**Kick-off: sewer inspection crawler**

Our buyers fit out inspection vans for drainage contractors. They have their own reel, tether and control desk, and need a robot for the far end: a tethered, wheeled crawler with a steerable camera that can be raised. We plan 150 a year.

**Where it works**
- Round main sewers of 450 to 700 mm, with the lens within 15 mm of the pipe's axis.
- Entry through a 600 mm round manhole, carried level by the van's claw. Its two fingers are 24 mm wide, have edges rounded by 3 mm, and close to 84 mm.
- At least 50 mm of ground clearance on a flat floor.
- IP68 at 5 m of water, outdoors, from -10 to 50 °C.

**What it must do**
- Drive and steer at 15 m/min or more while dragging 200 m of tether, which pulls back with up to 60 N.
- Show a whole pipe joint in one unbroken sweep, and look into side pipes and back to 120° from straight ahead.
- Survive recovery by the reel, powered or dead: 1000 N at up to 0.5 m/s.
- Weigh no more than 20 kg, so that two people can handle it.

**What it connects to**
- The tether is 7 mm thick, with a braid that carries the pull, a supply pair, a data pair and a video pair.
- The reel gives 72 V, limited to 4.5 A. The supply pair has 4.7 ohm there and back. Allow 200 W for the crawler.
- The vans carry a pump that fills sealed equipment with air to 1 bar above atmosphere. The crawler must take that.

**Service**
- Crews change a wheel at the roadside with one hand tool.
- The van builder's workshop changes the camera without opening the chassis.

We are a machine shop that works mainly from bar and plate. This volume won't carry hard tooling; one casting pattern and one simple mould are the most we can justify. Assembly is bench work with an arbor press.

## Design

**Grip against weight**

I start with the pull. The tether drags at 60 N and the crawler may weigh 20 kg. At 18 kg it presses on the floor with 177 N, so the tyres need a friction coefficient of 60/177 = 0.34. Wet rubber on concrete should give about 0.5; slime gives less. Weight is therefore useful, and I want it low down.

That settles the housing. It has about 0.7 litre of metal: 6 kg in brass, 1.9 kg in aluminium. The light one would raise the needed friction to about 0.44, so the housing is brass. Cut from a solid block of 340 x 96 x 70 mm, some 70% would become chips. I sand-cast it, for which a pattern is enough, then machine it all over and impregnate it, because it must hold air. Its nickel-plated walls are 12 mm thick, 7 mm at the nose and flares, and 6 mm behind the claw's grooves.

The wheels are 200 mm pneumatic tyres on split aluminium rims. The housing's underside lies 40 mm below the axles, since the motors must fit inside. That leaves 60 mm of clearance; a 160 mm tyre would leave 40.

For steering I drive each side separately. A motor for every wheel is the obvious alternative, but the gearmotors I need are 113 mm long. Two lying end to end across the crawler take 226 mm, and there are 178 mm between the tyres. So two motors lie lengthwise, side by side, and each turns a line shaft with a bevel pair at both axles. If one wheel lifts, the other on its side gets all the torque. The body is 96 mm wide round the motors and 68 mm at the axles.

Each motor gives 4.5 N m. The 37:15 bevel pair makes that 11 N m, or about 10 after losses, which is 100 N a side at the tread. The tether asks for 30 N a side, and the tyres spin before the motors stall. From 8,630 rpm, the 128:1 gearhead and the bevels leave 27.3 rpm, or 17 m/min.

**Keeping the lens on the axis**

In a round pipe the tyres ride up the walls. With tread centres 117 mm out and a tread rounded to 33 mm, the pipe's axis lies √((R-33)² - 117²) - 67 above the axles: 85 mm in a 450 pipe, 228 mm in a 700 pipe. Folded, the lens is at 92. It must rise by 136.

A telescopic mast loses, as there are only 56 mm between the lid and the lens's lowest height. A single arm would tip the camera. I take a parallelogram with 206 mm links, which keeps the camera level and rises 206 sin 55° = 169 mm. The upper arm is milled aluminium and carries the camera's cable in a groove; the lower links are stainless plate.

Even with all 3.3 kg of arm, links, carrier and camera counted at the far end, the lift needs 3.3 x 9.81 x 0.206 = 6.7 N m when folded. A 50 N gas spring gives back 2.5 there and 3.7 at the top. The drive is rated at 7. It is a 0.9 N m gearmotor with a 40:1 worm, whose 4.8° lead should lock without a brake. A tolerance ring slips at 12 N m if the camera strikes the pipe.

**One sweep round a joint**

A pan-and-tilt head with limited travel has to unwind in mid-joint. I let the whole camera roll endlessly through a slip ring, and swing its head 135° each way in a fork. The same 0.17 N m gearmotor serves both: 64:18 teeth give 0.6 N m at the roll axis, rated 0.5, and 44:18 give 0.4 at the swing, rated 0.3. Seal friction is the main load there and has to be measured. Both gears slip on tolerance rings before a knock strips a gearhead. The swing has an angle sensor beyond its clutch, so a slip loses nothing.

The camera plugs in. Bearings, seals and gear stay on its neck, and two dog-point screws hold the collar round the bearings. After the air is let out, these are all that has to be undone.

**The tether's pull**

The plug hangs on two crossed pivots, 60° down to 90° up and 40° each way, so it follows the tether. Its braid is wedged by a cone in a brass sleeve. With 1000 N at 40° of yaw, the pitch pivots get the worst of it: 383 N direct plus 643 x 32.5/13 = 1,607 N make 1,990 N on one side. That is 50 MPa in an 8 x 5 mm bush rated at 75, and about 120 MPa of bending in its 316 pin, which yields at about 205. The plug can also stand upright in the shaft. The pull then prises at the clevis with 18 N m, or about 340 N on each lower M4 screw. Level and at 40° of yaw it is worse: 643 x 50.5 mm = 32 N m and 766 N of pull put about 600 N on each screw of one side. Even the softest stainless M4 yields only at 1,840.

Dragged backwards, the wheel motors generate. At 0.5 m/s, tyres with a friction of 0.5 deliver 18 x 9.81 x 0.5 x 0.5 = 44 W on a flat floor, and up to a quarter more where they wedge in a 450 pipe, less the gears' losses. A 27 ohm resistor, switched across the rail at 38.4 V without software, takes 55 W, even with the supply off. Dry concrete grips harder than 0.5, so the gears' losses must be measured to show that 55 W is enough; if not, it needs fewer ohms.

**Water, air and current**

I keep the crawler filled to 1 bar. At 5 m the water has 0.5 bar, so a leak blows outward, and pressure sensors show it. Each axle has two pressure seals with grease between; the lift and camera shafts have a lip seal and an X-ring. The seals run on hard-chromed 316, except at the camera's neck, which is anodised aluminium and will wear sooner. The air pushes the lid up with about 2 kN, or 130 N on each of 16 screws.

Even if the drive board drew 5.5 A at 36 V, the tether would carry 4.1 A and 53 V would arrive. A bought isolated converter, good from 36 to 75 V, stands between the two. The wheel motors are limited to 2 A each, 144 W together; the rest feeds 12 V for lift and camera.

**Making and building it**

Almost everything else is milled, turned or laser-cut. Only the bend relief needs a mould, and the cable tray is printed. Bearings, bevel pairs, worm wheel, seals, tyres, motors and the camera module are bought.

The drive is built on its plate and brackets, then lowered into the housing; the axle hubs follow from the sides. The lift drive stands on the lid and the electronics hang under it, and the motor leads have a turn of slack so that the lid can be lifted and unplugged. Arm, camera and wheels go on next, and the tether's plug last.

**Against the memo**

- Lens within 15 mm of the axis: met looking ahead. It is 7 mm high in a 450 pipe and centred at 41° of lift in a 700. Missed when the head is swung sideways, as the lens then stands about 20 mm off the roll axis. Looking straight up in a 450 pipe, it is 7 + 20 = 27 mm off the pipe's axis. Before release it needs a larger head and fork, with the lens at most 15 - 7 = 8 mm from the swing axis, unless the buyer answers that the 15 mm holds only looking ahead. How large both must be, and whether the fork's cheeks then stay out of the picture, has to be worked out. The model still has the smaller head and fork, with the lens further from the swing axis.
- 600 mm manhole: met with the lift raised and the plug folded up; the crawler then fits a 540 mm circle.
- Claw: it fits grooves 25 mm wide and 84 mm apart, between the tyres. With the lift raised, the arm stands between the fingers, up to about 330 mm above the housing's underside. Whether the van's claw clears it, and whether the crawler hangs level, is to be tested.
- Clearance: met, 60 mm.
- Mass: met at an estimated 18 kg; to be weighed.
- 15 m/min: met at the motors' 8,630 rpm, 17 on a flat floor and 16 in a 450 pipe, where the tyres roll on their shoulders. Steering: done by driving the sides at different speeds; to be tested with the tether's drag. Dragging 60 N: to be tested, also for speed, as 16 leaves only 7%; below a friction of 0.34 it won't reach 200 m on a flat floor. Slime may need grippier tyres or the 2 kg of ballast that the limit leaves.
- Unbroken sweep and 120° back: met, endless roll and 135°.
- 1000 N: met by calculation at the pivots and clevis; the braid's wedge is to be tested. 0.5 m/s: to be tested, as it turns the motors at 15,000 rpm. Their maker has to allow that first, or the drive needs a release clutch.
- Tether: met, the plug takes 7 mm and has six contacts for the three pairs.
- 72 V: met, as 200 W draws 3.6 A of the reel's 4.5. 200 W: not shown yet. The motors' 144 W and 24 W at 12 V take about 190 W with the converters' losses, which are estimated and have to be measured; above 200 W, the motors' limit must come down.
- 1 bar, IP68 at 5 m, -10 to 50 °C: to be tested. The lamps dim to hold their plate under 60 °C, so hot, dry pipes will look darker.
- Wheel with one tool: met, one M8 bolt. Camera with the chassis shut: met.
- 150 a year without hard tooling: met.

The weakest spot is the camera's neck. Its bearings are 21 mm apart and the nose is 138 mm ahead of the front one, so 100 N sideways puts 760 N on that bearing. Some 490 N at the nose would dent it. This stays open: it needs a wider spacing and so a longer carrier, unless the buyer names a side load that the neck can stand. There is also no wheel brake; on a slope only gear friction and shorted motors hold the crawler. Whether they do has to be worked out for the buyer's steepest sewer; if not, the motors need brakes.

design.py (build123d, millimetres) builds the pieces and their assembly, and ends with product, the parts list, where each made piece names the folder of its shop programs. Its other words: bodies: what moves as one, the first standing still; joins: how the copies of a body hold; joints: a tree, each at 0 in the pose drawn; stops: copies that meet at the end of a range; loops: pins that close a linkage; couples: gears, screws, belts and cables; rolls: how it runs on the floor; cables: drawn only; order: each copy with the way it comes from, and how far; show: about six seconds of the product at work; along: threaded on before the wire is fixed; yearly: how many are made in a year; spec: the ratings, loads, sizes and flows of such a product; drives: what moves each axis; tools: tool points with their payload. Part 1 of 5:

FILE: design.py
"""Tethered four-wheel sewer inspection crawler with a parallelogram lift and a roll-and-swing camera."""
import math
from functools import cache

from build123d import *


# ---------------------------------------------------------------- sizes
# The crawler drives toward -x. Chassis pieces take x from midway between the axles and z from the axles.
TYRE_D, TYRE_W, TRACK, WHEELBASE = 200, 56, 234, 250
AXLE_Z, AXLES = TYRE_D / 2, (-WHEELBASE / 2, WHEELBASE / 2)
LEAD_IN, MOUTH, SUNK = 0.5, 0.3, 0.1  # chamfers on shafts and on reamed holes; countersunk heads below the face
CENTRE_D, RELIEF, BACKLASH = 3, 2, 0.1  # centre holes; thread reliefs; backlash as a share of the module
SLIP, PRESS, JOURNAL_FIT = 0.015, 0.015, 0.006  # radial play of pilots; interference of bearing seats and dowel holes, and of journals
CHROME = 0.025  # the hard chrome on seal tracks and journals: they are ground under size by it, and plated to size

# Housing and lid
NOSE, TAIL, WAIST, BELLY, BELLY_FRONT, BELLY_REAR = -178, 162, 34, 48, -73, 68
WALL, THIN_WALL, ROOM_R = 12, 7, 9  # the thin wall is that of the nose and the flares
BOTTOM, FLOOR, RIM, DECK = -40, -29.5, 30, 36  # heights
LID_INSET, LID_PILOT, LID_PLAY, SEAL_LAND = 0.3, 1.5, 0.2, 2.6
SCREW_EDGE, LID_EDGE, HOUSING_GRIP = 4.5, 0.6, 6
LID_SCREWS = [(x, s * (y - SCREW_EDGE)) for s in (-1, 1) for x, y in
              [(-166, WAIST), (-95, WAIST), *((x, BELLY) for x in (-60, -29, 18, 60)), (95, WAIST), (155, WAIST)]]
CLAW_X, CLAW_DEPTH = (-22, 3), 6  # a groove down each flank, beside the centre of mass, seats the lowering claw, which hooks under the belly
LID_GLAND, LID_VALVE, LID_BUFFER, LID_WIRE, LID_WIRE_D, LID_SENSOR_Y = (131, 6), (143, -12), (-150, 0), (-31, -7), 10, 11.8
BOARD_X, BOARD_HALF, BOARD_Z, BOARD_T = (-24, 60), 34, 25, 1.6
BOARD_HOLES = [(x, y) for x in (-3, 55) for y in (-29, 29)]
PAD_AT, PAD_SIZE, PAD_T, PAD_GAP = (12, 0), (18, 42), 1, 0.8
CONVERTER_X, CONVERTER_HALF, CONVERTER_T, CONVERTER_EAR = (-124, -38), 17.75, 9.4, (11, 4)  # an ear's length and thickness
CONVERTER_HOLES = [(x, y) for x in (CONVERTER_X[0] + CONVERTER_EAR[0] / 2, CONVERTER_X[1] - CONVERTER_EAR[0] / 2) for y in (-14, 14)]
BRAKE_AT, BRAKE_SIZE, BRAKE_HOLE, BRAKE_WASHER = (-50, 26.5), (20.7, 15.8, 5), 5.3, (3.2, 9, 0.8)  # a TO-247 resistor's screw, case, and hole from its end

# Wheel drives
SHAFT_Y, SHAFT_D, JOURNAL_D, PIN_D, PIN_L = 11, 10, 8, 2.5, 14
SPUR_M, SPUR_Z, SPUR_FACE, SPUR_TEETH, SPUR_L, SPUR_PIN, GEAR_HUB_D, COLLAR_D = 1, 19, 8, 8, 17, 4.5, 14, 10.5
MOTOR_ANGLE, MOTOR_D, MOTOR_L, MOTOR_PILOT, MOTOR_PCD = 35, 26, 113, 12, 21
MOTOR_Y = SHAFT_Y + SPUR_M * SPUR_Z * math.sin(math.radians(MOTOR_ANGLE))
MOTOR_Z = -SPUR_M * SPUR_Z * math.cos(math.radians(MOTOR_ANGLE))
PLATE_X, PLATE_T, PLATE_TOP, SHOULDER_D, PLATE_SHOULDER_D = 39, 7, 11.5, 13, 16
POST_HALF, POST_Z, POST_SCREW, POST_DOWELS, GEAR_COVER_R = 10, (-29, -12.5), (0, -21), [(-7, -25), (7, -25)], 10.5
FOOT_T, FOOT_HALF, FOOT_L, FOOT_DOWEL, FOOT_REAMED, FOOT_SCREWS = 14, 7.5, 48, 12, 4.02, (19, 40)
BEVEL_M, PINION_Z, CROWN_Z, BEVEL_FACE, PINION_TOE, PINION_BACK, PINION_PIN = 1.25, 15, 37, 8, 16.2, 30.7, 26.7
BRACKET_X = [x - 31 for x in AXLES]
NEEDLE_PRESS = 0.035  # a drawn cup in light metal takes an R7 seat
TRAY_X, TRAY_NECK, TRAY_TONGUE, TRAY_T, TRAY_GAP = (-98, 98), (118, 15.6), (7, 3), 1.2, 0.8  # the neck's end and half width; the tongue's half width and thickness
TRAY_RIM, TRAY_WALL, TRAY_WALL_X, TRAY_WINDOW, TRAY_NOTCH = 4, 16, 82, (13, 12), ((-67, -50), 22)  # heights; where the high walls start; a notch's span and inner edge
LOOP_R, LOOP_Z, MOTOR_LOOP, TETHER_LOOP, CLIP_SIZE, CLIP_MOUTH, BULK_Y = 12, 14.9, (-50, 19), (97, 0), (8, 3, 6.2), 3.4, 27  # the leads' slack and clips; the board's large capacitors
B688, B698, B6002, B6904, NEEDLES, THRUST = (8, 16, 5), (8, 19, 6), (15, 32, 9), (20, 37, 9), (8, 16, 10), (8, 16, 5)

# Hubs and wheels: stations along the axle from the centre plane
HUB_D, HUB_SEAM, HUB_PCD, HUB_GRIP = 68, 57, 57, 10
HUB_BORE, HUB_START, HUB_GROOVE, HUB_NOSE_D, HUB_END, HUB_SHOULDER_D, HUB_DEPTH = 48, 26, 30, 44, 80, 28, 17
AXLE_BEARINGS, AXLE_SEALS, AXLE_SEAL, SEAL_CONE = (33, 55), (64.5, 71.5), (20, 35, 7), (17.7, 20)  # the cone's start and angle, to DIN 3760
AXLE_TRACK, SHORT_LIP = AXLE_SEAL[0] - 2 * CHROME, 0.65  # the seals' track as ground; a pressure seal's lip, as a share of a plain seal's
CROWN_SEAT, CROWN_HEX, END_PLAY = 21, 12, 0.1
STUB_D, STUB_START, FLATS_START, FLATS, SLOT_L = 15, 98, 111, 12, 21
WHEEL_WASHER = (8.4, 23, 4)  # DIN 6340, which bridges the spacer's slot
SPACER_BORE, RIM_BORE, RIM_PCD, RIM_WEB, GAP = 60, 40, 54, 4, 0.5
BEAD_D, BEAD_HALF, FLANGE_D, FLANGE_T, DISH_D, STEM_R, STEM_NOTCH = 94, 19, 104, 3, 86, 34, 8
SPACER_FACE, SPACER_END = TRACK / 2 - RIM_WEB, TRACK / 2 + RIM_WEB
TREAD_COUNT, TREAD_DEPTH, TREAD_GROOVE, TREAD_ROWS = 48, 2.5, 2, (4.5, 14)

# Lift: two links of one length; pivots as (x, z)
LINK_L, LIFT_RANGE, UPPER, LOWER = 206, 55, (98, 104), (68, 74)
LIFT_STOP, HEEL_X = LIFT_RANGE + 0.5, (10, 17)  # where the links' heels land on the lid, behind their pivot
UPPER_FRONT, LOWER_FRONT = (UPPER[0] - LINK_L, UPPER[1]), (LOWER[0] - LINK_L, LOWER[1])
ARM_HALF, CHANNEL, LUG_HALF, LUG_R, RAIL_R = 28, 20, 19.5, 9, 14
PIVOT_D, PIVOT_BUSH, HEX_AF, LIFT_SHAFT_D, SHAFT_BUSH, SHAFT_SEAL = 8, (8, 10, 10), 10, 12, (12, 14, 4), (12, 18, 3)
SHAFT_X_RING, ROLL_X_RING, SWING_X_RING = (15.2, 2, 1.78), (24.8, 2.8, 2.62), (13.2, 2, 1.78)  # rotary glands: diameter, width, cord
SHAFT_CONE = (11.3, 20, 1)  # leads the X-rings onto the lift shaft, to ISO 3601-2: its start, its angle and the radius at its top
SHAFT_SEAL_SEAT = SHAFT_SEAL[2] + MOUTH  # the lip runs clear of that cone
WEB_Z, WEB_X, TRAY_Z, TRAY_END = 6, (-195, -12), 9, -159  # the arm's sizes count from its rear pivot
CROWN_X, CROWN_H, CROWN_SLOPE, CABLE_Y, CABLE_D, CABLE_GRIP = (-150, -23), 5, 30, -12.5, 6, 5.8
RAIL_NOTCH = (5, 2)  # across both rails, over the gas spring's pin: width and depth
CAP_EDGE, CAP_WRAP, CAP_SCREWS = -9, 10, [(-18, 1.5), (-18, 16.5)]
STRUT_FOOT, STRUT_HEAD, STRUT_PIN_D, STRUT_SLOT, STRUT_EYE, STRUT_PIN_L = (30, 71), (-79, 100), 6, 14, 8, 66
BASE_X, TUNNEL_TOP, TOWER_X, TOWER_TOP, STEP_Z = (-62, 120), 64, 37, 101, 56
POCKET_X, POCKET_HALF, POCKET_TOP, WELL_HALF, WELL_REACH, WELL_TOP = (-46, 101), 13, 61, 10.2, 27, 97
BASE_SCREWS = [(x, y) for x in (-51.5, 107) for y in (-7, 7)]
WORM_M, WORM_PD, WORM_L, WHEEL_Z, WHEEL_FACE, WHEEL_HUB, WHEEL_PIN = 1, 12, 22, 40, 8, (26, 4.5), 7.2
HOB_OVERSIZE = 2.5  # on its radius: the wheel's flanks are crowned by it, so that the worm enters them clear
CLUTCH_D, CLUTCH_FLANGE_D, CLUTCH_HALF, CLUTCH_RING = 20, 24, 10, (18.5, 8)  # the tolerance ring's groove and width
WORM_Z, WORM_LEAD = LOWER[1] - (WORM_PD + WORM_M * WHEEL_Z) / 2, math.degrees(math.atan(WORM_M / WORM_PD))
CRADLE_X, CRADLE_HALF, CRADLE_TOP, WORM_SPAN, WORM_SET, WORM_BORE = (-34, 23), 12.5, 12, 17, -29, 8  # from the worm's middle
THRUST_SHIM = (11, 16, 0.5)
WORM_BEARING = CRADLE_X[1] - B688[2]
WORM_THRUST = WORM_BEARING - THRUST_SHIM[2] - THRUST[2]
LIFT_MOTOR_D, LIFT_MOTOR_L, LIFT_MOTOR_PILOT, LIFT_MOTOR_SHAFT, LIFT_MOTOR_HOLES = 19, 70, 8, 4, [(-7.5, 0), (7.5, 0)]
CRADLE_SCREWS, KEEPER_T = [(x, y) for x in (-12, 12) for y in (-9, 9)], 2
TROUGH_HALF, TROUGH_FLOOR, CRADLE_FLUTE, LIFT_MOTOR_X = 7.5, 2, (6.5, 1.5), CRADLE_X[0] - KEEPER_T  # the flute for the sensor's lead: radius and depth
SENSOR, SENSOR_SEAT, LIFT_SENSOR_Y, SWING_SENSOR_X, LIFT_MAGNET, SWING_MAGNET = (5, 4, 1.5), 1, 9, 13.5, (20, 25, 4), (12, 18, 1)
KEEPER_HOLES = [(y, z) for y in (-9, 9) for z in (-8.5, 8.5)]

# Camera carrier: x from its front face, z from the roll axis
CARRIER_X, ROLL_Z, CARRIER_L, CARRIER_Z, CARRIER_LID_T, CARRIER_PILOT = -221, 92, 73, (-28, 31), 4, 2
EAR_END, EAR_Z, NICHE_END, NICHE_HALF, NICHE_Z, GLAND_Z, CABLE_WAY = 96, 4, 103, 16, 9, 23, 14  # the niche takes a 12 mm spanner
CAVITY_X, CAVITY_HALF, CAVITY_FLOOR, CAVITY_R, CAVITY_LAND = (24, 68), 17, -19, 6.5, 2.2
CARRIER_SCREWS, CARRIER_VALVE = [(5, 0), *((x, y) for x in (18, 61, 78) for y in (-23.3, 23.3))], (37, 0)
COLLAR_OD, COLLAR_L = 47, 11
COLLAR_SPIGOT, COLLAR_TAIL, COLLAR_STEP, LOCK_X, LOCK_GROOVE = 44, 42, 14, 9.5, (3.6, 2)  # the groove takes the dog points of ISO 4028 M5
BUMP_WASHER, BUMP_SEAT, RING_LEAD_IN = (26, 44, 1.5), 0.8, 30  # the thrust washer and its recess; the angle over which an O-ring enters a stepped bore
ROLL_BEARINGS, ROLL_SEAL, COLLAR_GROOVE, ROLL_HUB_D = (-2, 19), (20, 28, 4), 19.5, 24
COLLAR_END, ROLL_SEAL_X, ROLL_SHOULDER_D, ROLL_GEAR_D = ROLL_BEARINGS[1] + B6904[2], BUMP_SEAT - COLLAR_L, 33, 17
ROLL_SPACER_BORE = 22
AIR_D, NECK_AIR, BOARD_AIR, CHEEK_AIR = 2, 11, (2, -7), (47, 10)  # the fill air's way from the carrier into the camera
FINE_M, FINE_FACE, SMALL_Z, ROLL_GEAR_Z, IDLER_Z, SWING_GEAR_Z = 0.5, 4, 18, 64, 34, 44
ROLL_GEAR_X, ROLL_TEETH, NECK_END, SMALL_SHAFT, SMALL_MOTOR = (COLLAR_END + END_PLAY, 34.1), 28.6, 37, 3, (12, 33)
ROLL_RING, SWING_RING, CIRCLIP = (16, 4), (9, 3), (16.2, 1.1)  # groove and width of the two tolerance rings, and of DIN 471 17 x 1
ROLL_MOTOR_ANGLE, SLIP_RING = 25, (12.5, 22)
ROLL_CENTRES = FINE_M * (SMALL_Z + ROLL_GEAR_Z) / 2
ROLL_MOTOR = (ROLL_CENTRES * math.sin(math.radians(ROLL_MOTOR_ANGLE)), ROLL_CENTRES * math.cos(math.radians(ROLL_MOTOR_ANGLE)))
HANGER_X, HANGER_HALF, HANGER_Z, HANGER_SCREW, HANGER_BOSS = (38, 48), CAVITY_HALF - 0.05, (11, 28), (43, -11.5), (57, 12.7)  # the boss's end and half width
CAMERA_PLUG, CAMERA_SOCKET, CAMERA_KEY, INLINE_Z = (10, 13.5), (14, 12, 7), (2, 0.6), 2  # diameter and length; thread, length and depth; width and height
SMALL_REACH = FINE_FACE + 1  # from a small motor's face to the end of its shaft

# Camera: x from the swing axis, which lies along y
CAMERA_X, CAMERA_ROLL, CAMERA_D, SWING_RANGE = -322, 22, 84, 135
FORK_SLOT, CHEEK, FORK_ROOT, ROOT_FLARE, COVER_END, FORK_END = 24, 31, 40.5, 26, 62, 66
CONE_X, CONE_D, CONE_PCD, CONE_GRIP, NECK_WALL = (78, 89), 62, 73, 8, 6
SPIGOT_D, SPIGOT_L, BAY_FLOOR, BAY_Y, BAY_HALF, CAMERA_BOARD_D, CAMERA_BOARD_PCD, BOARD_RECESS_D = 62, 6, 43, (-20, 15), 19, 60, 52.5, 47
TRAIN_Y, TRAIN_ROOM, TRAIN_TOP, TRAIN_END, IDLER_PIN, IDLER_SEAT, SWING_SEAL = 32.4, 13, 37.3, 43, 3, 4.2, (10, 15, 3)
SWING_BUSH, BUSH_FLANGE = (10, 15), (16.5, 0.8)
IDLERS = [FINE_M * (SWING_GEAR_Z + k * IDLER_Z) / 2 for k in (1, 3)]
SWING_MOTOR_X = IDLERS[1] + FINE_M * (IDLER_Z + SMALL_Z) / 2
COVER_SCREWS, COVER_GRIP = [(x, z) for x in (-11, 20, 51) for z in (-20, 20)], 2.5
HEAD_R, HEAD_HALF, FACE_X, FACE_D, BEZEL_T, BEZEL_PCD, BEZEL_FLARE = 33, 23.5, -24, 57, 3, 48.6, 1.5
WINDOW, LAMP_ROOM_D, LAMP_X, LAMP_BOARD_D, LENS_D = (42, 3), 35, -16, 34.5, 12
WINDOW_SEAT, WINDOW_GROOVE = FACE_X + WINDOW[1] + 0.25, 1.35  # the O-ring holds the window against the bezel, squeezed 15 to 25% over the glass's tolerance
LAMP_PAD_T, LAMP_PLATE_T, LAMP_HOLE_D, MODULE_PAD, THERMISTOR = 0.5, 2.5, 2.2, (14, 22, 1.5), (-10.5, 5.5)
LAMP_STACK = LAMP_PAD_T + LAMP_PLATE_T
LAMP_SEAT = LAMP_X + LAMP_STACK
LENS_PANE, LENS_BARREL_D, LENS_FLANGE, LENS_LIP, GLUE_GAP = (14, 2), 17, (19, 0.8), (1.5, 1), 0.05  # the lip's height over the window, and its thickness
MODULE, MODULE_BAY, MODULE_FLOOR, LAMP_SCREWS, MODULE_SCREWS = (16, 24, 32), (25, 28), 20.2, 14.6, 9.5
TRUNNION_START, TRUNNION_GROOVE, TRUNNION_SET, TRUNNION_BORE, FLAT_DEPTH, FLAT_WIDTH = 13, 15, 20, 4.5, 0.5, 4
TRUNNION_NOSE, TRUNNION_STEP, STOP_LUG_Y = 9, 17.3, 33.2  # the O-ring, 9.7 across, passes clear of the set screw's hole
SET_SCREW_SPOT = (6, 24)  # the spot face on which each set screw's hole starts: diameter and height
SWING_STOP, STOP_X, STOP_LUG_R, STOP_LUG_T, LENS_RING = SWING_RANGE + 2, -11, 12.5, 1.5, (1.5, 1)  # the foam ring: free and fitted

# Folding joint and plug
PLUG_Z, PITCH_X, YAW_X, PLUG_YAW, YAW_RANGE, PITCH_RANGE = 12, 18, 32.5, 29, 40, (-60, 90)
CLEVIS_HALF, CLEVIS_H, CLEVIS_ROOT, CLEVIS_PILOT, CLEVIS_PILOT_L, CLEVIS_SCREWS = (26, 21), 15.5, 6, 15, 6, [(y, z) for y in (-15, 15) for z in (-10, 10)]
TONGUE_HALF, TONGUE_R, LEAD_D, LEAD_WAY, LEAD_SEAL, LEAD_SLEEVE = 9, 10, 4, 7, (10, 8), (8, 10, 7)
PITCH_BUSH, PITCH_SEAT, PITCH_M, PITCH_HEAD, PITCH_KEY = (8, 10, 5), 19, 10, (13, 5), 5  # the shoulder screws of the pitch axis, M10 x 1
FRICTION_RING, FRICTION_GROOVE = (13, 2), 1.4  # in each side of the tongue, squeezed 22% by the clevis
GLAND_M, GLAND_H, GLAND_THREAD = 10, 16, 6  # the small glands, M10 x 1
KNUCKLE_HALF, KNUCKLE_H, SWIVEL_H, YAW_STOP, YAW_PIN_D, YAW_BUSH = 15.5, 13.2, 8, 9.5, 8, (8, 10, 4)
SWIVEL_CAP, SWIVEL_CAP_T, SWIVEL_CAP_R, SWIVEL_SLOT = 32, 3, 3.7, (6, 6.2)
SWIVEL_SCREWS = [(x, y) for x in (-12.3, 12.3) for y in (-11.5, 11.5)]
BARREL_D, BARREL_X, SOCKET_END, COUPLING_M = 26, (21.5, 31), 41, 22  # x from the yaw axis
SHELL_D, SHELL_FLAT, SHELL_L, NUT_THREAD = 18, 8, 10, 35  # the shell's flat keys the plug 4 before the nut's thread takes
INSERT_D, INSERT_L, CONTACT_L, WIRE_ROOM_D, LEAD_SEAT = 12, (6, 10), 6, 10, 8  # the lengths of the pin and the socket insert
INSERT_FLAT = 5.1  # clocks each insert to the shell's flat
NUT_D, NUT_END, PLUG_FLANGE, NECK_D, SLEEVE_M = 28, 52, 45, 17.5, 16
SLEEVE_D, SLEEVE_X, SLEEVE_RING, PLUG_END, ANCHOR_END, TETHER_D, TETHER_SEAL = 24, (58, 138), 27, 68, 86, 7, (12, 6)
BARB_D, BARB_X, RELIEF_D, RELIEF_TAPER, RELIEF_END = (16, 18), (149, 152), (26, 12), 162, 240

# Board sockets: width, thickness, depth, and how far the plug stands out
MICRO_FIT, JST_PH, JST_ZH6, JST_ZH12, JST_ZH2 = (12.7, 7.4, 9.9, 7), (13.9, 4.8, 7.6, 2), (10.5, 3.5, 4.5, 2), (19.5, 3.5, 4.5, 2), (4.5, 3.5, 4.5, 2)
MICRO_FIT4, JST_ZH4, PICO6, PICO7 = (9.7, 7.4, 9.9, 7), (7.5, 3.5, 4.5, 2), (10.5, 4, 9.5, 2), (11.7, 4, 9.5, 2)
JST_PH2, JST_ZH8, BRAKE_SOCKET_Y, SENSOR_SOCKETS = (5.9, 4.8, 7.6, 2), (13.5, 3.5, 4.5, 2), -11, [(56, -20.3), (2.5, -10.8)]  # on the drive board and the camera board
MOTOR_SOCKET_Y, LIFT_SOCKET_Y, CAMERA_SOCKET_Y, TETHER_SOCKET_Y, CONVERTER_SOCKET_Y = 22, 7, -8, 6.7, 19.6
MICRO_FIT_PEG, MODULE_SOCKET = (3, 4.6), 25  # the peg: across, and behind the mouth; the module's socket: behind its face
FORK_SOCKET, HEAD_SOCKET, LAMP_SOCKET = (-12, 8), (-10.5, -8), (-10.5, 0)

# Standard parts
PITCH = {2: 0.4, 2.5: 0.45, 3: 0.5, 4: 0.7, 5: 0.8, 8: 1.25}
CORE = {2: 1.6, 2.5: 2.05, 3: 2.5, 4: 3.3, 5: 4.2, 8: 6.8}
CLEAR = {2: 2.4, 2.5: 2.9, 3: 3.4, 4: 4.5, 5: 5.5}
CAP_HEAD = {2: (3.8, 1.5), 2.5: (4.5, 2), 3: (5.5, 2.5), 4: (7, 3), 5: (8.5, 4), 8: (13, 6)}  # across, key
SMALL_KEY = {2: 0.9, 2.5: 1.5, 3: 2, 4: 2.5, 5: 3}
GROOVE = {1.5: (2, 1.15), 2: (2.65, 1.5)}  # O-ring cord: width and depth
POINT = math.tan(math.radians(20))  # a 140 degree drill's point
X, Y, Z = Vector(1, 0, 0), Vector(0, 1, 0), Vector(0, 0, 1)
CUT, BELOW, ABOVE = Mode.SUBTRACT, (Align.CENTER, Align.CENTER, Align.MAX), (Align.CENTER, Align.CENTER, Align.MIN)


# ---------------------------------------------------------------- sketches and features
def plan(z):
    return Plane.XY.offset(z)


def side(y):
    """Takes (x, z) at this y, and faces -y."""
    return Plane.XZ.offset(-y)


def end(x):
    """Takes (y, z) at this x, and faces +x."""
    return Plane.YZ.offset(x)


def polar(r, angle, centre=(0, 0)):
    return centre[0] + r * math.cos(math.radians(angle)), centre[1] + r * math.sin(math.radians(angle))


def circle_of(pcd, angles=(45, 135, 225, 315)):
    return [polar(pcd / 2, a) for a in angles]


def on(plane, points, way=1):
    """A place at each point of the plane, with its z out of the plane's face (way -1: out of its back)."""
    return [plane.location * Location((u, v, 0), (0 if way > 0 else 180, 0, 0)) for u, v in points]


def outline(corners, plane=Plane.XZ):
    """A closed sketch. A third number rounds that corner, or chamfers it if it is negative."""
    with BuildSketch(plane) as sketch:
        Polygon(*(c[:2] for c in corners), align=None)
        for u, v, size in (c for c in corners if len(c) > 2):
            corner = min(sketch.vertices(), key=lambda p: math.hypot(p.X - u, p.Y - v))
            fillet(corner, size) if size > 0 else chamfer(corner, -size)
    return sketch.sketch


def oblong(u, v, plane, r=0):
    """A rectangle from u[0] to u[1] and from v[0] to v[1], with corners of radius r."""
    with BuildSketch(plane) as sketch:
        with Locations((sum(u) / 2, sum(v) / 2)):
            RectangleRounded(u[1] - u[0], v[1] - v[0], r) if r else Rectangle(u[1] - u[0], v[1] - v[0])
    return sketch.sketch


def slot(a, b, width, plane):
    with BuildSketch(plane) as sketch:
        SlotCenterPoint(((a[0] + b[0]) / 2, (a[1] + b[1]) / 2), b, width)
    return sketch.sketch


def both(half):
    return -half, half


def mirrored(corners):
    """The corners of one side, then those of the other."""
    return [*corners, *((c[0], -c[1], *c[2:]) for c in reversed(corners))]


def bored(places, d, depth):
    with Locations(*places):
        Cylinder(d / 2, depth, align=BELOW, mode=CUT)


def reamed(places, d, depth, through=False):
    """Seats with a lead-in at the mouth, and at the far end too if they go through."""
    bored(places, d, depth)
    with Locations(*places, *(p * Location((0, 0, -depth), (180, 0, 0)) for p in places if through)):
        Cone(d / 2, d / 2 + MOUTH, MOUTH, align=BELOW, mode=CUT)


def drilled(places, d, depth):
    """Blind holes that end in the drill's point."""
    with BuildPart(mode=Mode.PRIVATE) as hole:
        revolve(outline([(0, 0), (d / 2, 0), (d / 2, -depth), (0, -depth - d / 2 * POINT)]), Axis.Z)
    with Locations(*places):
        add(hole.part, mode=CUT)


def thread_depths(d, engaged):
    """How deep the tap and the drill go for a screw that reaches so far in."""
    return engaged + 1.6 * PITCH[d], engaged + 3.2 * PITCH[d]


def tapped(places, d, engaged):
    tap, drill = thread_depths(d, engaged)
    drilled(places, CORE[d], drill)
    bored(places, d, tap)


def dowelled(places, d, depth):
    drilled(places, d - 0.2, depth + 1)
    reamed(places, d - PRESS, depth)


def sunk(d):
    """Across the countersink for a screw of this size."""
    return 2.24 * d + 2 * SUNK


def countersunk(places, d, depth):
    bored(places, CLEAR[d], depth)
    with Locations(*places):
        Cone(0, sunk(d) / 2, sunk(d) / 2, align=BELOW, mode=CUT)


def groove_along(path, cord, depth=None):
    """The face groove for an O-ring that lies along the edge of a sketch; it goes in against the sketch's normal."""
    width, wire = GROOVE[cord][0], path.wire()
    ring = Face(wire.offset_2d(width / 2), [wire.offset_2d(-width / 2)])
    extrude(ring, depth or GROOVE[cord][1], dir=-path.face().normal_at(), mode=CUT)


def stepped(places, wide, depth, narrow):
    """The wide mouth of an O-ring's bore, and the cone that leads the ring from there into its seat."""
    bored(places, wide, depth)
    with Locations(*(p * Pos(0, 0, -depth) for p in places)):
        Cone(narrow / 2, wide / 2 - 0.1, ((wide - narrow) / 2 - 0.1) / math.tan(math.radians(RING_LEAD_IN)), align=BELOW, mode=CUT)


def keyed(d, flat, plane, corner=0):
    """A circle with one flat, toward +y."""
    with BuildSketch(plane) as section:
        Circle(d / 2)
        with Locations((0, flat)):
            Rectangle(d, d, align=(Align.CENTER, Align.MIN), mode=CUT)
        if corner:
            fillet(section.vertices().group_by(Axis.Y)[-1], corner)
    return section.sketch


def around(z, cord):
    """The walls of an O-ring's groove."""
    return z - GROOVE[cord][0] / 2, z + GROOVE[cord][0] / 2


def gland_groove(r, z, cord):
    """The corners of an O-ring's groove in a spigot of radius r, rising in z."""
    (low, high), floor = around(z, cord), r - GROOVE[cord][1]
    return [(r - SLIP, low), (floor, low), (floor, high), (r - SLIP, high)]


def flank(module, teeth, backlash):
    """(radius, half the tooth's angle) at the root, the involute's start, the pitch circle and the tip; 20 degrees."""
    pitch_r = module * teeth / 2
    base_r, root_r = pitch_r * math.cos(math.radians(20)), pitch_r - 1.25 * module
    rolled = lambda r: math.tan(a := math.acos(min(base_r / r, 1))) - a
    half = lambda r: math.degrees((math.pi * module / 2 - backlash) / (2 * pitch_r) + rolled(pitch_r) - rolled(r))
    return [(r, half(r)) for r in (root_r, max(base_r, root_r), pitch_r, pitch_r + module)]


def toothed(module, teeth, plane):
    """A spur gear's outline, with a tooth on +x."""
    root, start, pitch, tip = flank(module, teeth, BACKLASH * module)
    with BuildSketch(plane) as sketch:
        with BuildLine():
            for k in range(teeth):
                at = lambda point, way, k=k: polar(point[0], 360 * k / teeth + way * point[1])
                for way in (-1, 1):
                    ThreePointArc(at(start, way), at(pitch, way), at(tip, way))
                    if start[0] > root[0]:
                        Line(at(root, way), at(start, way))
                Line(at(tip, -1), at(tip, 1))
                Line(at(root, 1), at(root, -1, k + 1))
        make_face()
    return sketch.sketch


def meshing(turn, teeth, line, mate_teeth):
    """The least turn that puts a mate into mesh with a gear that is turned so far; line points from the gear to the mate."""
    pitch = 360 / mate_teeth
    return (line + 180 + pitch / 2 - (turn - line) * teeth / mate_teeth + pitch / 2) % pitch - pitch / 2


def bevel_point(teeth, mate_teeth, height, scale=1.0):
    """(r, z) from the apex, at a height over the pitch cone on the back cone; scale moves it toward the toe."""
    cone = math.atan2(teeth, mate_teeth)
    return scale * (BEVEL_M * teeth / 2 + height * math.cos(cone)), scale * (BEVEL_M * mate_teeth / 2 - height * math.sin(cone))


def bevel_gaps(teeth, mate_teeth):
    """Cuts the gaps of a straight bevel gear whose apex is the origin, leaving a tooth on +x."""
    stretch = math.hypot(teeth, mate_teeth) / mate_teeth
    root, start, pitch, tip = flank(BEVEL_M, teeth * stretch, 0.1)

    def at(point, way, level):
        r, z = bevel_point(teeth, mate_teeth, point[0] - pitch[0])
        return *polar(r * level / z, 180 / teeth + way * (180 / teeth - point[1] * stretch)), level

    sections = []
    for level in (0.6 * BEVEL_M * mate_teeth / 2, 1.2 * BEVEL_M * mate_teeth / 2):
        out = (tip[0] + 0.3, tip[1])
        with BuildLine(mode=Mode.PRIVATE) as gap:
            for way in (-1, 1):
                ThreePointArc(at(start, way, level), at(pitch, way, level), at(tip, way, level))
            Polyline(*(at(p, w, level) for p, w in ((tip, -1), (out, -1), (out, 1), (tip, 1))))
            Polyline(*dict.fromkeys(at(p, w, level) for p, w in ((start, -1), (root, -1), (root, 1), (start, 1))))
        sections.append(Wire.combine(gap.edges())[0])
    with PolarLocations(0, teeth):
        add(Solid.make_loft(sections, ruled=True), mode=CUT)


# ---------------------------------------------------------------- housing
def hull(inset, thin_inset, outer_r, inner_r, end_r, plane):
    """The housing's plan, narrow at the axles and wide round the motors; drawn in by inset, and at the nose and the flares by thin_inset."""
    flare, shift = BELLY - WAIST, thin_inset * math.sqrt(2) - inset
    return outline(mirrored([
        (NOSE + thin_inset, inset - WAIST, end_r), (BELLY_FRONT - flare + shift, inset - WAIST, inner_r),
        (BELLY_FRONT + shift, inset - BELLY, outer_r), (BELLY_REAR - shift, inset - BELLY, outer_r),
        (BELLY_REAR + flare - shift, inset - WAIST, inner_r), (TAIL - inset, inset - WAIST, end_r)]), plane)


def room(grow, plane):
    return hull(WALL - grow, THIN_WALL - grow, ROOM_R + grow, ROOM_R + 3 - grow, ROOM_R + grow, plane)


def claw_grooves(r=0):
    for way in (-1, 1):
        extrude(oblong(CLAW_X, sorted((way * (BELLY - CLAW_DEPTH), way * (BELLY + CLAW_DEPTH))), plan(BOTTOM), r), DECK - BOTTOM, mode=CUT)


FEET = [(BRACKET_X[0], 1), (PLATE_X, -1), (BRACKET_X[1], 1)]  # where each foot starts, and which way it points
FLOOR_SCREWS = [(x + way * s, 0) for x, way in FEET for s in FOOT_SCREWS]
FLOOR_DOWELS = [(x + way * FOOT_DOWEL, 0) for x, way in FEET]
WHEELS = [Location((x, 0, 0), (turn, 0, 0)) for turn in (90, -90) for x in AXLES]  # left front, left rear, right front, right rear
CLEVIS_AT = Location((TAIL, 0, PLUG_Z))


def make_housing():
    with BuildPart() as p:
        extrude(hull(0, 0, 8, 8.5, 3, plan(BOTTOM)), RIM - BOTTOM)
        extrude(room(0, plan(FLOOR)), RIM - FLOOR, mode=CUT)
        claw_grooves()
        groove_along(room(SEAL_LAND, plan(RIM)), 2)
        tapped(on(plan(RIM), LID_SCREWS), 4, HOUSING_GRIP)
        tapped(on(plan(FLOOR), FLOOR_SCREWS), 4, HOUSING_GRIP)
        dowelled(on(plan(FLOOR), FLOOR_DOWELS), 4, 6)
        with Locations(*(w * Pos(0, 0, WAIST) for w in WHEELS)):
            Cylinder(HUB_BORE / 2, HUB_DEPTH, align=BELOW, mode=CUT)
            Cone(HUB_BORE / 2, HUB_BORE / 2 + 1, 1, align=BELOW, mode=CUT)
        tapped([w * h for w in WHEELS for h in on(plan(WAIST), circle_of(HUB_PCD))], 4, HOUSING_GRIP)
        reamed([CLEVIS_AT * end(0).location], CLEVIS_PILOT, WALL + 1)
        tapped([CLEVIS_AT * h for h in on(end(0), CLEVIS_SCREWS)], 4, HOUSING_GRIP)
    return p.part


def plinth():
    return oblong([PAD_AT[0] + x for x in both(PAD_SIZE[0] / 2 + 1)], both(PAD_SIZE[1] / 2 + 1), plan(BOARD_Z + PAD_GAP), 3)


def lid_plan():
    return hull(LID_INSET, LID_INSET, 8, 8.5, 3, plan(RIM))


def make_lid():
    under = RIM - LID_PILOT
    with BuildPart() as p:
        extrude(lid_plan(), DECK - RIM)
        claw_grooves(2.7)
        chamfer(p.faces().sort_by(Axis.Z)[-1].edges(), LID_EDGE)
        extrude(room(-LID_PLAY, plan(under)), LID_PILOT)
        with Locations(*on(plan(BOARD_Z), [*BOARD_HOLES, LID_BUFFER])):
            Cylinder(4, under - BOARD_Z, align=ABOVE)
        # The motor bridges shed their heat into this plinth
        extrude(plinth(), under - BOARD_Z - PAD_GAP)
        bored(on(plan(DECK), LID_SCREWS), CLEAR[4], DECK - under)
        tapped(on(plan(BOARD_Z), BOARD_HOLES, -1), 3, 4.5)
        tapped(on(plan(under), [*CONVERTER_HOLES, BRAKE_AT], -1), 3, 4.2)
        tapped(on(plan(DECK), [LID_BUFFER]), 4, 6)
        countersunk(on(plan(under), BASE_SCREWS, -1), 4, DECK - under)
        countersunk(on(plan(under), [(LOWER[0] + x, y) for x, y in CRADLE_SCREWS], -1), 3, DECK - under)
        for points, d in (([(LOWER[0], LID_SENSOR_Y)], CLEAR[3]), ([LID_GLAND], 12), ([LID_VALVE], 8), ([LID_WIRE], LID_WIRE_D)):
            bored(on(plan(DECK), points), d, DECK - under)
    return p.part


def make_drive_board():
    with BuildPart() as p:
        extrude(oblong(BOARD_X, both(BOARD_HALF), plan(0), 2), BOARD_T)
        bored(on(plan(BOARD_T), BOARD_HOLES), 3.2, BOARD_T)
        pegs = [*((BOARD_X[0] + MICRO_FIT_PEG[1], y) for y in both(MOTOR_SOCKET_Y)), *((BOARD_X[1] - MICRO_FIT_PEG[1], y) for y in (TETHER_SOCKET_Y, CONVERTER_SOCKET_Y))]
        bored(on(plan(BOARD_T), pegs), MICRO_FIT_PEG[0], BOARD_T)
    return p.part


# ---------------------------------------------------------------- wheel drives
SHAFTS = [(-SHAFT_Y, 0), (SHAFT_Y, 0)]
MOTORS = [(-MOTOR_Y, MOTOR_Z), (MOTOR_Y, MOTOR_Z)]
MOTOR_TURNS = [-90 - MOTOR_ANGLE, -90 + MOTOR_ANGLE]  # from each line shaft to its motor
MOTOR_HOLES = circle_of(MOTOR_PCD, (0, 120, 240))
SHAFT_ENDS = (BRACKET_X[0] - NEEDLES[2], AXLES[1] - PINION_TOE)
SHAFT_STEPS = (AXLES[0] - PINION_TOE + 0.3, PLATE_X + PLATE_T - B698[2])
GEAR_COVER_X, POST_GRIP = PLATE_T + SPUR_L + 0.3, 6  # from the motors' face; how far the cover's screw reaches into the plate
TRAY_SCREWS = [(PLATE_X + PLATE_T / 2, 0), *((x - NEEDLES[2] / 2, 0) for x in BRACKET_X)]
SHAFT_PINS = (AXLES[0] - PINION_PIN, PLATE_X + PLATE_T + SPUR_PIN, AXLES[1] - PINION_PIN)


def foot(way):
    """A foot from x = 0 on the housing's floor, with a dowel hole and two screw holes."""
    extrude(oblong(sorted((0, way * FOOT_L)), both(FOOT_HALF), plan(FLOOR)), FOOT_T)
    bored(on(plan(FLOOR + FOOT_T), [(way * x, 0) for x in FOOT_SCREWS]), CLEAR[4], FOOT_T)
    reamed(on(plan(FLOOR), [(way * FOOT_DOWEL, 0)], -1), FOOT_REAMED, FOOT_T)


def make_motor_plate():
    wide, narrow = BELLY - WALL - 0.7, WAIST - WALL - 0.5
    with BuildPart() as p:
        extrude(outline([(-wide, FLOOR), (wide, FLOOR), (wide, -2, 4), (narrow, PLATE_TOP, 4), (-narrow, PLATE_TOP, 4), (-wide, -2, 4)], end(0)), PLATE_T)
        foot(-1)
        bored(on(end(PLATE_T), SHAFTS), PLATE_SHOULDER_D, PLATE_T)
        reamed(on(end(PLATE_T), SHAFTS), B698[1] - PRESS, B698[2])
        tapped(on(end(PLATE_T), [POST_SCREW]), 5, POST_GRIP)
        dowelled(on(end(PLATE_T), POST_DOWELS), 3, 5)
        tapped(on(plan(PLATE_TOP), [(PLATE_T / 2, 0)]), 3, 4)
        bored(on(end(PLATE_T), MOTORS), MOTOR_PILOT, PLATE_T)
        countersunk([m * Rot(0, 0, turn) * h for m, turn in zip(on(end(PLATE_T), MOTORS), MOTOR_TURNS) for h in on(plan(0), MOTOR_HOLES)], 3, PLATE_T)
    return p.part


def make_gear_cover():
    """Carries the outer ends of both motor shafts; its post stands on the motor plate, between the gears."""
    half, top, post = MOTOR_Y + GEAR_COVER_R, MOTOR_Z + GEAR_COVER_R, GEAR_COVER_X - PLATE_T
    with BuildPart() as p:
        extrude(oblong(both(half), (POST_Z[0], top), end(GEAR_COVER_X), GEAR_COVER_R), PLATE_T)
        extrude(oblong(both(POST_HALF), POST_Z, end(PLATE_T), 1), post)
        bored(on(end(GEAR_COVER_X), MOTORS, -1), SHOULDER_D, PLATE_T)
        reamed(on(end(GEAR_COVER_X), MOTORS, -1), B688[1] - PRESS, B688[2])
        bored(on(end(PLATE_T), [POST_SCREW], -1), CLEAR[5], post + PLATE_T)
        reamed(on(end(PLATE_T), POST_DOWELS, -1), 3.02, post + PLATE_T)
    return p.part


def make_shaft_bracket():
    half, thick = WAIST - WALL - 1.2, NEEDLES[2]
    with BuildPart() as p:
        extrude(outline([(-half, FLOOR), (half, FLOOR), (half, PLATE_TOP, 8), (-half, PLATE_TOP, 8)], end(-thick)), thick)
        foot(1)
        reamed(on(end(0), SHAFTS), NEEDLES[1] - NEEDLE_PRESS, thick)
        tapped(on(plan(PLATE_TOP), [(-thick / 2, 0)]), 3, 4)
    return p.part


def tray_plan(inset, z):
    with BuildSketch(plan(z)) as pan:
        add(room(-TRAY_GAP - inset, Plane.XY))
        add(oblong((TRAY_X[0] + inset, TRAY_X[1] - inset), both(BELLY), Plane.XY), mode=Mode.INTERSECT)
        add(oblong((0, TRAY_NECK[0] - inset), both(TRAY_NECK[1] - inset), Plane.XY, 3 - inset))
    return pan.sketch


def lead_clip(plane, u):
    """A keyhole across the plane, into which a lead snaps from above."""
    with BuildSketch(plane, mode=Mode.PRIVATE) as keyhole:
        with Locations((u, LOOP_Z - PLATE_TOP)):
            Circle(LEAD_D / 2 + 0.1)
            Rectangle(CLIP_MOUTH, TRAY_WALL, align=(Align.CENTER, Align.MIN))
    extrude(keyhole.sketch, CLIP_SIZE[1], both=True, mode=CUT)


def make_cable_tray():
    """A pan from wall to wall that holds the leads' slack; gears and line shafts lie under it, the bevel wheels behind its high ends."""
    with BuildPart() as p:
        extrude(tray_plan(0, 0), TRAY_WALL)
        extrude(tray_plan(TRAY_T, TRAY_T), TRAY_WALL, mode=CUT)
        extrude(oblong(both(TRAY_WALL_X), both(BELLY), plan(TRAY_RIM)), TRAY_WALL, mode=CUT)
        extrude(oblong((TRAY_SCREWS[1][0] - 5, TRAY_X[0]), both(TRAY_TONGUE[0]), plan(0)), TRAY_TONGUE[1])
        # Room for the converter, the camera's lead, the large capacitors and the motors' leads
        extrude(oblong(CONVERTER_X, both(CONVERTER_HALF + TRAY_GAP), plan(RIM - LID_PILOT - CONVERTER_T - TRAY_GAP - PLATE_TOP)), TRAY_WALL, mode=CUT)
        extrude(slot((LID_GLAND[1], TRAY_WALL - 6), (LID_GLAND[1], TRAY_WALL), 5, end(TRAY_NECK[0])), -TRAY_T, mode=CUT)
        for way in (-1, 1):
            with Locations((PAD_AT[0], way * BULK_Y, 0)):
                Box(*TRAY_WINDOW, TRAY_T, align=ABOVE, mode=CUT)
            extrude(oblong(TRAY_NOTCH[0], sorted((way * TRAY_NOTCH[1], way * BELLY)), plan(0), 3), TRAY_RIM, mode=CUT)
            with Locations((MOTOR_LOOP[0] + LOOP_R, way * MOTOR_LOOP[1], 0)):
                Box(*CLIP_SIZE, align=ABOVE)
            lead_clip(side(way * MOTOR_LOOP[1]), MOTOR_LOOP[0] + LOOP_R)
        lead_clip(end(TRAY_NECK[0]), 0)
        bored(on(plan(TRAY_TONGUE[1]), TRAY_SCREWS), CLEAR[3], TRAY_TONGUE[1])
        bored(on(plan(TRAY_TONGUE[1]), TRAY_SCREWS), 7, TRAY_TONGUE[1] - TRAY_T)
    return p.part


def cross_holes(levels, d, across):
    with Locations(*(Location((0, 0, z), (90, 0, 0)) for z in levels)):
        Cylinder(d / 2, across + 1, mode=CUT)


def centre_hole(z):
    return [(CENTRE_D / 2, z), (0, z - CENTRE_D / 2 / math.tan(math.radians(30)))]


def make_line_shaft():
    (front, rear), r, step = SHAFT_ENDS, JOURNAL_D / 2 - 0.01, SHAFT_STEPS
    with BuildPart() as p:
        revolve(outline([(0, front), (r, front, -LEAD_IN), (r, step[0]), (SHAFT_D / 2, step[0]), (SHAFT_D / 2, step[1]), (r, step[1]),
                         (r, rear, -LEAD_IN), *centre_hole(rear)]), Axis.Z)
        cross_holes(SHAFT_PINS, PIN_D, SHAFT_D)
    return p.part


def make_spur_gear():
    r, collar, hub, back = JOURNAL_D / 2, COLLAR_D / 2, GEAR_HUB_D / 2, SPUR_TEETH + SPUR_FACE
    with BuildPart() as p:
        revolve(outline([(r, 0, -0.3), (collar, 0), (collar, 1), (hub, 1), (hub, back), (collar, back), (collar, SPUR_L), (r, SPUR_L, -0.3)]), Axis.Z)
        extrude(toothed(SPUR_M, SPUR_Z, plan(SPUR_TEETH)), SPUR_FACE)
        bored([Pos(0, 0, SPUR_L)], JOURNAL_D, SPUR_L)
        cross_holes([SPUR_PIN], PIN_D, GEAR_HUB_D)
    return p.part


def bevel_rim(teeth, mate_teeth):
    """Corners of the toothed rim: toe root, toe tip, heel tip, heel root."""
    toe = 1 - BEVEL_FACE / (BEVEL_M * math.hypot(teeth, mate_teeth) / 2)
    return [bevel_point(teeth, mate_teeth, h * BEVEL_M, s) for h, s in ((-1.6, toe), (1, toe), (1, 1), (-1.6, 1))]


def make_bevel_pinion():
    rim, r = bevel_rim(PINION_Z, CROWN_Z), JOURNAL_D / 2
    with BuildPart() as p:
        revolve(outline([(r, rim[0][1]), *rim, (GEAR_HUB_D / 2, rim[3][1]), (GEAR_HUB_D / 2, PINION_BACK - 1),
                         (COLLAR_D / 2, PINION_BACK - 1), (COLLAR_D / 2, PINION_BACK), (r, PINION_BACK)]), Axis.Z)
        bevel_gaps(PINION_Z, CROWN_Z)
        cross_holes([PINION_PIN], PIN_D, GEAR_HUB_D)
    return p.part


def make_bevel_wheel():
    rim = bevel_rim(CROWN_Z, PINION_Z)
    seat, back, hub = CROWN_SEAT - SHAFT_Y, HUB_START - 2 - SHAFT_Y, AXLE_BEARINGS[0] - END_PLAY - SHAFT_Y
    with BuildPart() as p:
        revolve(outline([(0, seat), (rim[0][0] - 2, seat), *rim, (rim[3][0] - 1, back), (10, back), (10, hub), (0, hub)]), Axis.Z)
        bevel_gaps(CROWN_Z, PINION_Z)
        socket(CROWN_HEX, hub, hub - seat)
    return p.part


# ---------------------------------------------------------------- hubs and wheels
def make_hub():
    seat, inner, outer = (B6002[1] - PRESS) / 2, AXLE_BEARINGS[0] + B6002[2], AXLE_BEARINGS[1]
    with BuildPart() as p:
        revolve(outline([(seat, HUB_START, -LEAD_IN), (HUB_BORE / 2 - SLIP, HUB_START, -1), *gland_groove(HUB_BORE / 2, HUB_GROOVE, 2),
                         (HUB_BORE / 2 - SLIP, WAIST), (HUB_D / 2, WAIST, -LEAD_IN), (HUB_D / 2, HUB_SEAM, -0.8), (HUB_NOSE_D / 2, HUB_SEAM),
                         (HUB_NOSE_D / 2, HUB_END, -1), (AXLE_SEAL[1] / 2, HUB_END, -0.8), (AXLE_SEAL[1] / 2, AXLE_SEALS[0]), (seat, AXLE_SEALS[0], -MOUTH),
                         (seat, outer), (HUB_SHOULDER_D / 2, outer), (HUB_SHOULDER_D / 2, inner), (seat, inner)]), Axis.Z)
        bored(on(plan(HUB_SEAM), circle_of(HUB_PCD)), CLEAR[4], HUB_SEAM - WAIST)
        bored(on(plan(HUB_SEAM), circle_of(HUB_PCD)), 8, HUB_SEAM - WAIST - HUB_GRIP)
    return p.part


AXLE_START, AXLE_STEP, AXLE_COLLAR = CROWN_SEAT + 0.2, AXLE_BEARINGS[0] - END_PLAY, AXLE_BEARINGS[1] + B6002[2]

TRACK_END = STUB_START - (AXLE_TRACK - SEAL_CONE[0]) / 2 / math.tan(math.radians(SEAL_CONE[1]))


def axle_blank():
    tip, journal = SPACER_END - 0.5, (B6002[0] + JOURNAL_FIT) / 2
    with BuildPart() as p:
        revolve(outline([(0, AXLE_START), (journal - MOUTH, AXLE_START, -0.9), (journal - MOUTH, AXLE_STEP), (journal, AXLE_STEP + MOUTH), (journal, AXLE_COLLAR),
                         (AXLE_TRACK / 2, AXLE_COLLAR, -MOUTH), (AXLE_TRACK / 2, TRACK_END), (SEAL_CONE[0] / 2, STUB_START),
                         (STUB_D / 2 - SLIP, STUB_START), (STUB_D / 2 - SLIP, tip, -LEAD_IN), (0, tip)]), Axis.Z)
        tapped(on(plan(AXLE_START), [(0, 0)], -1), 5, 9)
        tapped(on(plan(tip), [(0, 0)]), 8, 14)
    return p.part


def make_axle():
    with BuildPart() as p:
        add(axle_blank())
        with BuildSketch(plan(AXLE_START)):
            Circle(STUB_D)
            RegularPolygon(CROWN_HEX / 2 - 0.05, 6, major_radius=False, mode=CUT)
        extrude(amount=AXLE_STEP - AXLE_START, mode=CUT)
        for way in (-1, 1):
            extrude(oblong(both(STUB_D), sorted((way * FLATS / 2, way * STUB_D)), plan(FLATS_START - GAP)), SPACER_END, mode=CUT)
    return p.part


def make_wheel_spacer():
    start, flats = HUB_SEAM + GAP, FLATS + 0.1
    with BuildPart() as p:
        revolve(outline([(SPACER_BORE / 2, start, -LEAD_IN), (HUB_D / 2, start, -0.8), (HUB_D / 2, SPACER_FACE, -LEAD_IN),
                         (RIM_BORE / 2 - 2 * SLIP, SPACER_FACE), (RIM_BORE / 2 - 2 * SLIP, SPACER_END, -LEAD_IN), (FLATS / 2 - 0.5, SPACER_END),
                         (FLATS / 2 - 0.5, FLATS_START), (STUB_D / 2, FLATS_START), (STUB_D / 2, STUB_START, -MOUTH),
                         (SPACER_BORE / 2, STUB_START, 2)]), Axis.Z)
        extrude(slot((-(SLOT_L - flats) / 2, 0), ((SLOT_L - flats) / 2, 0), flats, plan(FLATS_START - GAP)), SPACER_END, mode=CUT)
        tapped(on(plan(SPACER_FACE), circle_of(RIM_PCD)), 5, 8)
    return p.part


def make_rim_half():
    lip = BEAD_HALF + FLANGE_T
    with BuildPart() as p:
        revolve(outline([(RIM_BORE / 2, 0, -LEAD_IN), (BEAD_D / 2, 0, -LEAD_IN), (BEAD_D / 2, BEAD_HALF, 1), (FLANGE_D / 2, BEAD_HALF, -LEAD_IN),
                         (FLANGE_D / 2, lip, 1.5), (DISH_D / 2, lip, 2), (DISH_D / 2, RIM_WEB, 1.5), (RIM_BORE / 2, RIM_WEB, -LEAD_IN)]), Axis.Z)
        bored(on(plan(RIM_WEB), circle_of(RIM_PCD)), CLEAR[5], RIM_WEB)
        extrude(slot((STEM_R, 0), (BEAD_D / 2 + 2, 0), STEM_NOTCH, plan(0)), RIM_WEB + 2, mode=CUT)  # notch for the valve stem
    return p.part


def casing(inset):
    """The tyre's section, drawn in by inset."""
    half, top, heel = TYRE_W / 2 - inset, TYRE_D / 2 - 1.6 * inset, BEAD_HALF - inset
    with BuildSketch(Plane.XZ) as section:
        with BuildLine():
            for way in (-1, 1):
                Polyline((BEAD_D / 2, 0), (BEAD_D / 2, way * (heel - 1)), (BEAD_D / 2 + 1, way * heel), (FLANGE_D / 2 + 0.5, way * heel))
                ThreePointArc((FLANGE_D / 2 + 0.5, way * heel), (73, way * half), (top - 8, way * (half - 6.5)))
            ThreePointArc((top - 8, 6.5 - half), (top, 0), (top - 8, half - 6.5))
        make_face()
    return section.sketch


def make_tyre():
    r, reach = TYRE_D / 2, TYRE_W / 2
    crown = ((reach - 6.5) ** 2 + 8 ** 2) / 16  # radius across the tread
    lean = lambda y: math.degrees(math.asin(y / crown))
    on_tread = lambda y: Pos(r - crown, 0, 0) * Rot(0, -lean(y), 0) * Pos(crown, 0, 0)
    with BuildPart() as p:
        revolve(casing(0), Axis.Z)
        revolve(casing(3.5), Axis.Z, mode=CUT)
        for y in (way * row for row in TREAD_ROWS for way in (-1, 1)):
            revolve(on_tread(y) * oblong(both(TREAD_DEPTH), both(TREAD_GROOVE / 2), Plane.XZ), Axis.Z, mode=CUT)
        # Five rows of blocks, each half a pitch behind its neighbour
        rows = [(0, 0), *((way * sum(TREAD_ROWS) / 2, 0.5) for way in (-1, 1)), *((way * (TREAD_ROWS[1] + 5), 0) for way in (-1, 1))]
        with Locations(*(Rot(0, 0, 360 * (k + shift) / TREAD_COUNT) * on_tread(y) for y, shift in rows for k in range(TREAD_COUNT))):
            Box(2 * TREAD_DEPTH - 0.6, 4, 10.6, mode=CUT)
    return p.part


def make_inner_tube():
    with BuildPart() as p:
        revolve(casing(3.5), Axis.Z)
        revolve(offset(casing(3.5), -1, mode=Mode.PRIVATE), Axis.Z, mode=CUT)
        with Locations(Location((STEM_R - 2.5, 0, 0), (0, 90, 0))):
            Cylinder(3, BEAD_D / 2 - STEM_R + 3.2, align=ABOVE)
        with Locations((STEM_R, 0, 0)):
            Cylinder(2.5, BEAD_HALF, align=ABOVE)
    return p.part


# ---------------------------------------------------------------- lift
def base_seal_path():
    """Seen from below, so that its normal points down."""
    return oblong((BASE_X[0] + 3.5, BASE_X[1] - 4), both(LUG_HALF - 3.2), Plane((0, 0, DECK), X, -Z), 6)


def make_lift_base():
    (ux, uz), (sx, sz) = UPPER, STRUT_FOOT
    with BuildPart() as p:
        extrude(outline([(BASE_X[0], DECK), (BASE_X[1], DECK), (BASE_X[1], STEP_Z, 4), (ux + LUG_R, STEP_Z, 6.5), (ux + LUG_R, uz + LUG_R, LUG_R - 0.5),
                         (ux - 5.2, uz + LUG_R, LUG_R - 0.5), (ux - 12.1, TOWER_TOP, 6.5), (TOWER_X, TOWER_TOP, 4), (TOWER_X, sz + 7, 6.5),
                         (sx - 5, sz + 7, 5), (sx - 13, TUNNEL_TOP, 6.5), (BASE_X[0], TUNNEL_TOP, 6)], side(0)), LUG_HALF, both=True)
        extrude(oblong(POCKET_X, both(POCKET_HALF), plan(DECK), 6.5), POCKET_TOP - DECK, mode=CUT)
        extrude(oblong((LOWER[0] - WELL_REACH, LOWER[0] + WELL_REACH), both(WELL_HALF), plan(DECK), 8.5), WELL_TOP - DECK, mode=CUT)
        extrude(oblong((0, TOWER_X), both(STRUT_SLOT / 2), plan(TUNNEL_TOP), 6.2), TOWER_TOP, mode=CUT)
        groove_along(base_seal_path(), 1.5)
        tapped(on(plan(DECK), BASE_SCREWS, -1), 4, 8.6)
        for point, d in ((UPPER, PIVOT_BUSH[1]), (LOWER, SHAFT_BUSH[1]), (STRUT_FOOT, STRUT_PIN_D - PRESS)):
            reamed(on(side(-LUG_HALF), [point]), d, 2 * LUG_HALF, through=True)
        for y, d, depth in ((LUG_HALF, SHAFT_SEAL[1], SHAFT_SEAL_SEAT), (LUG_HALF - SHAFT_SEAL_SEAT, *SHAFT_X_RING[:2])):
            reamed(on(side(-y), [LOWER]) + on(side(y), [LOWER], -1), d, depth)
    return p.part
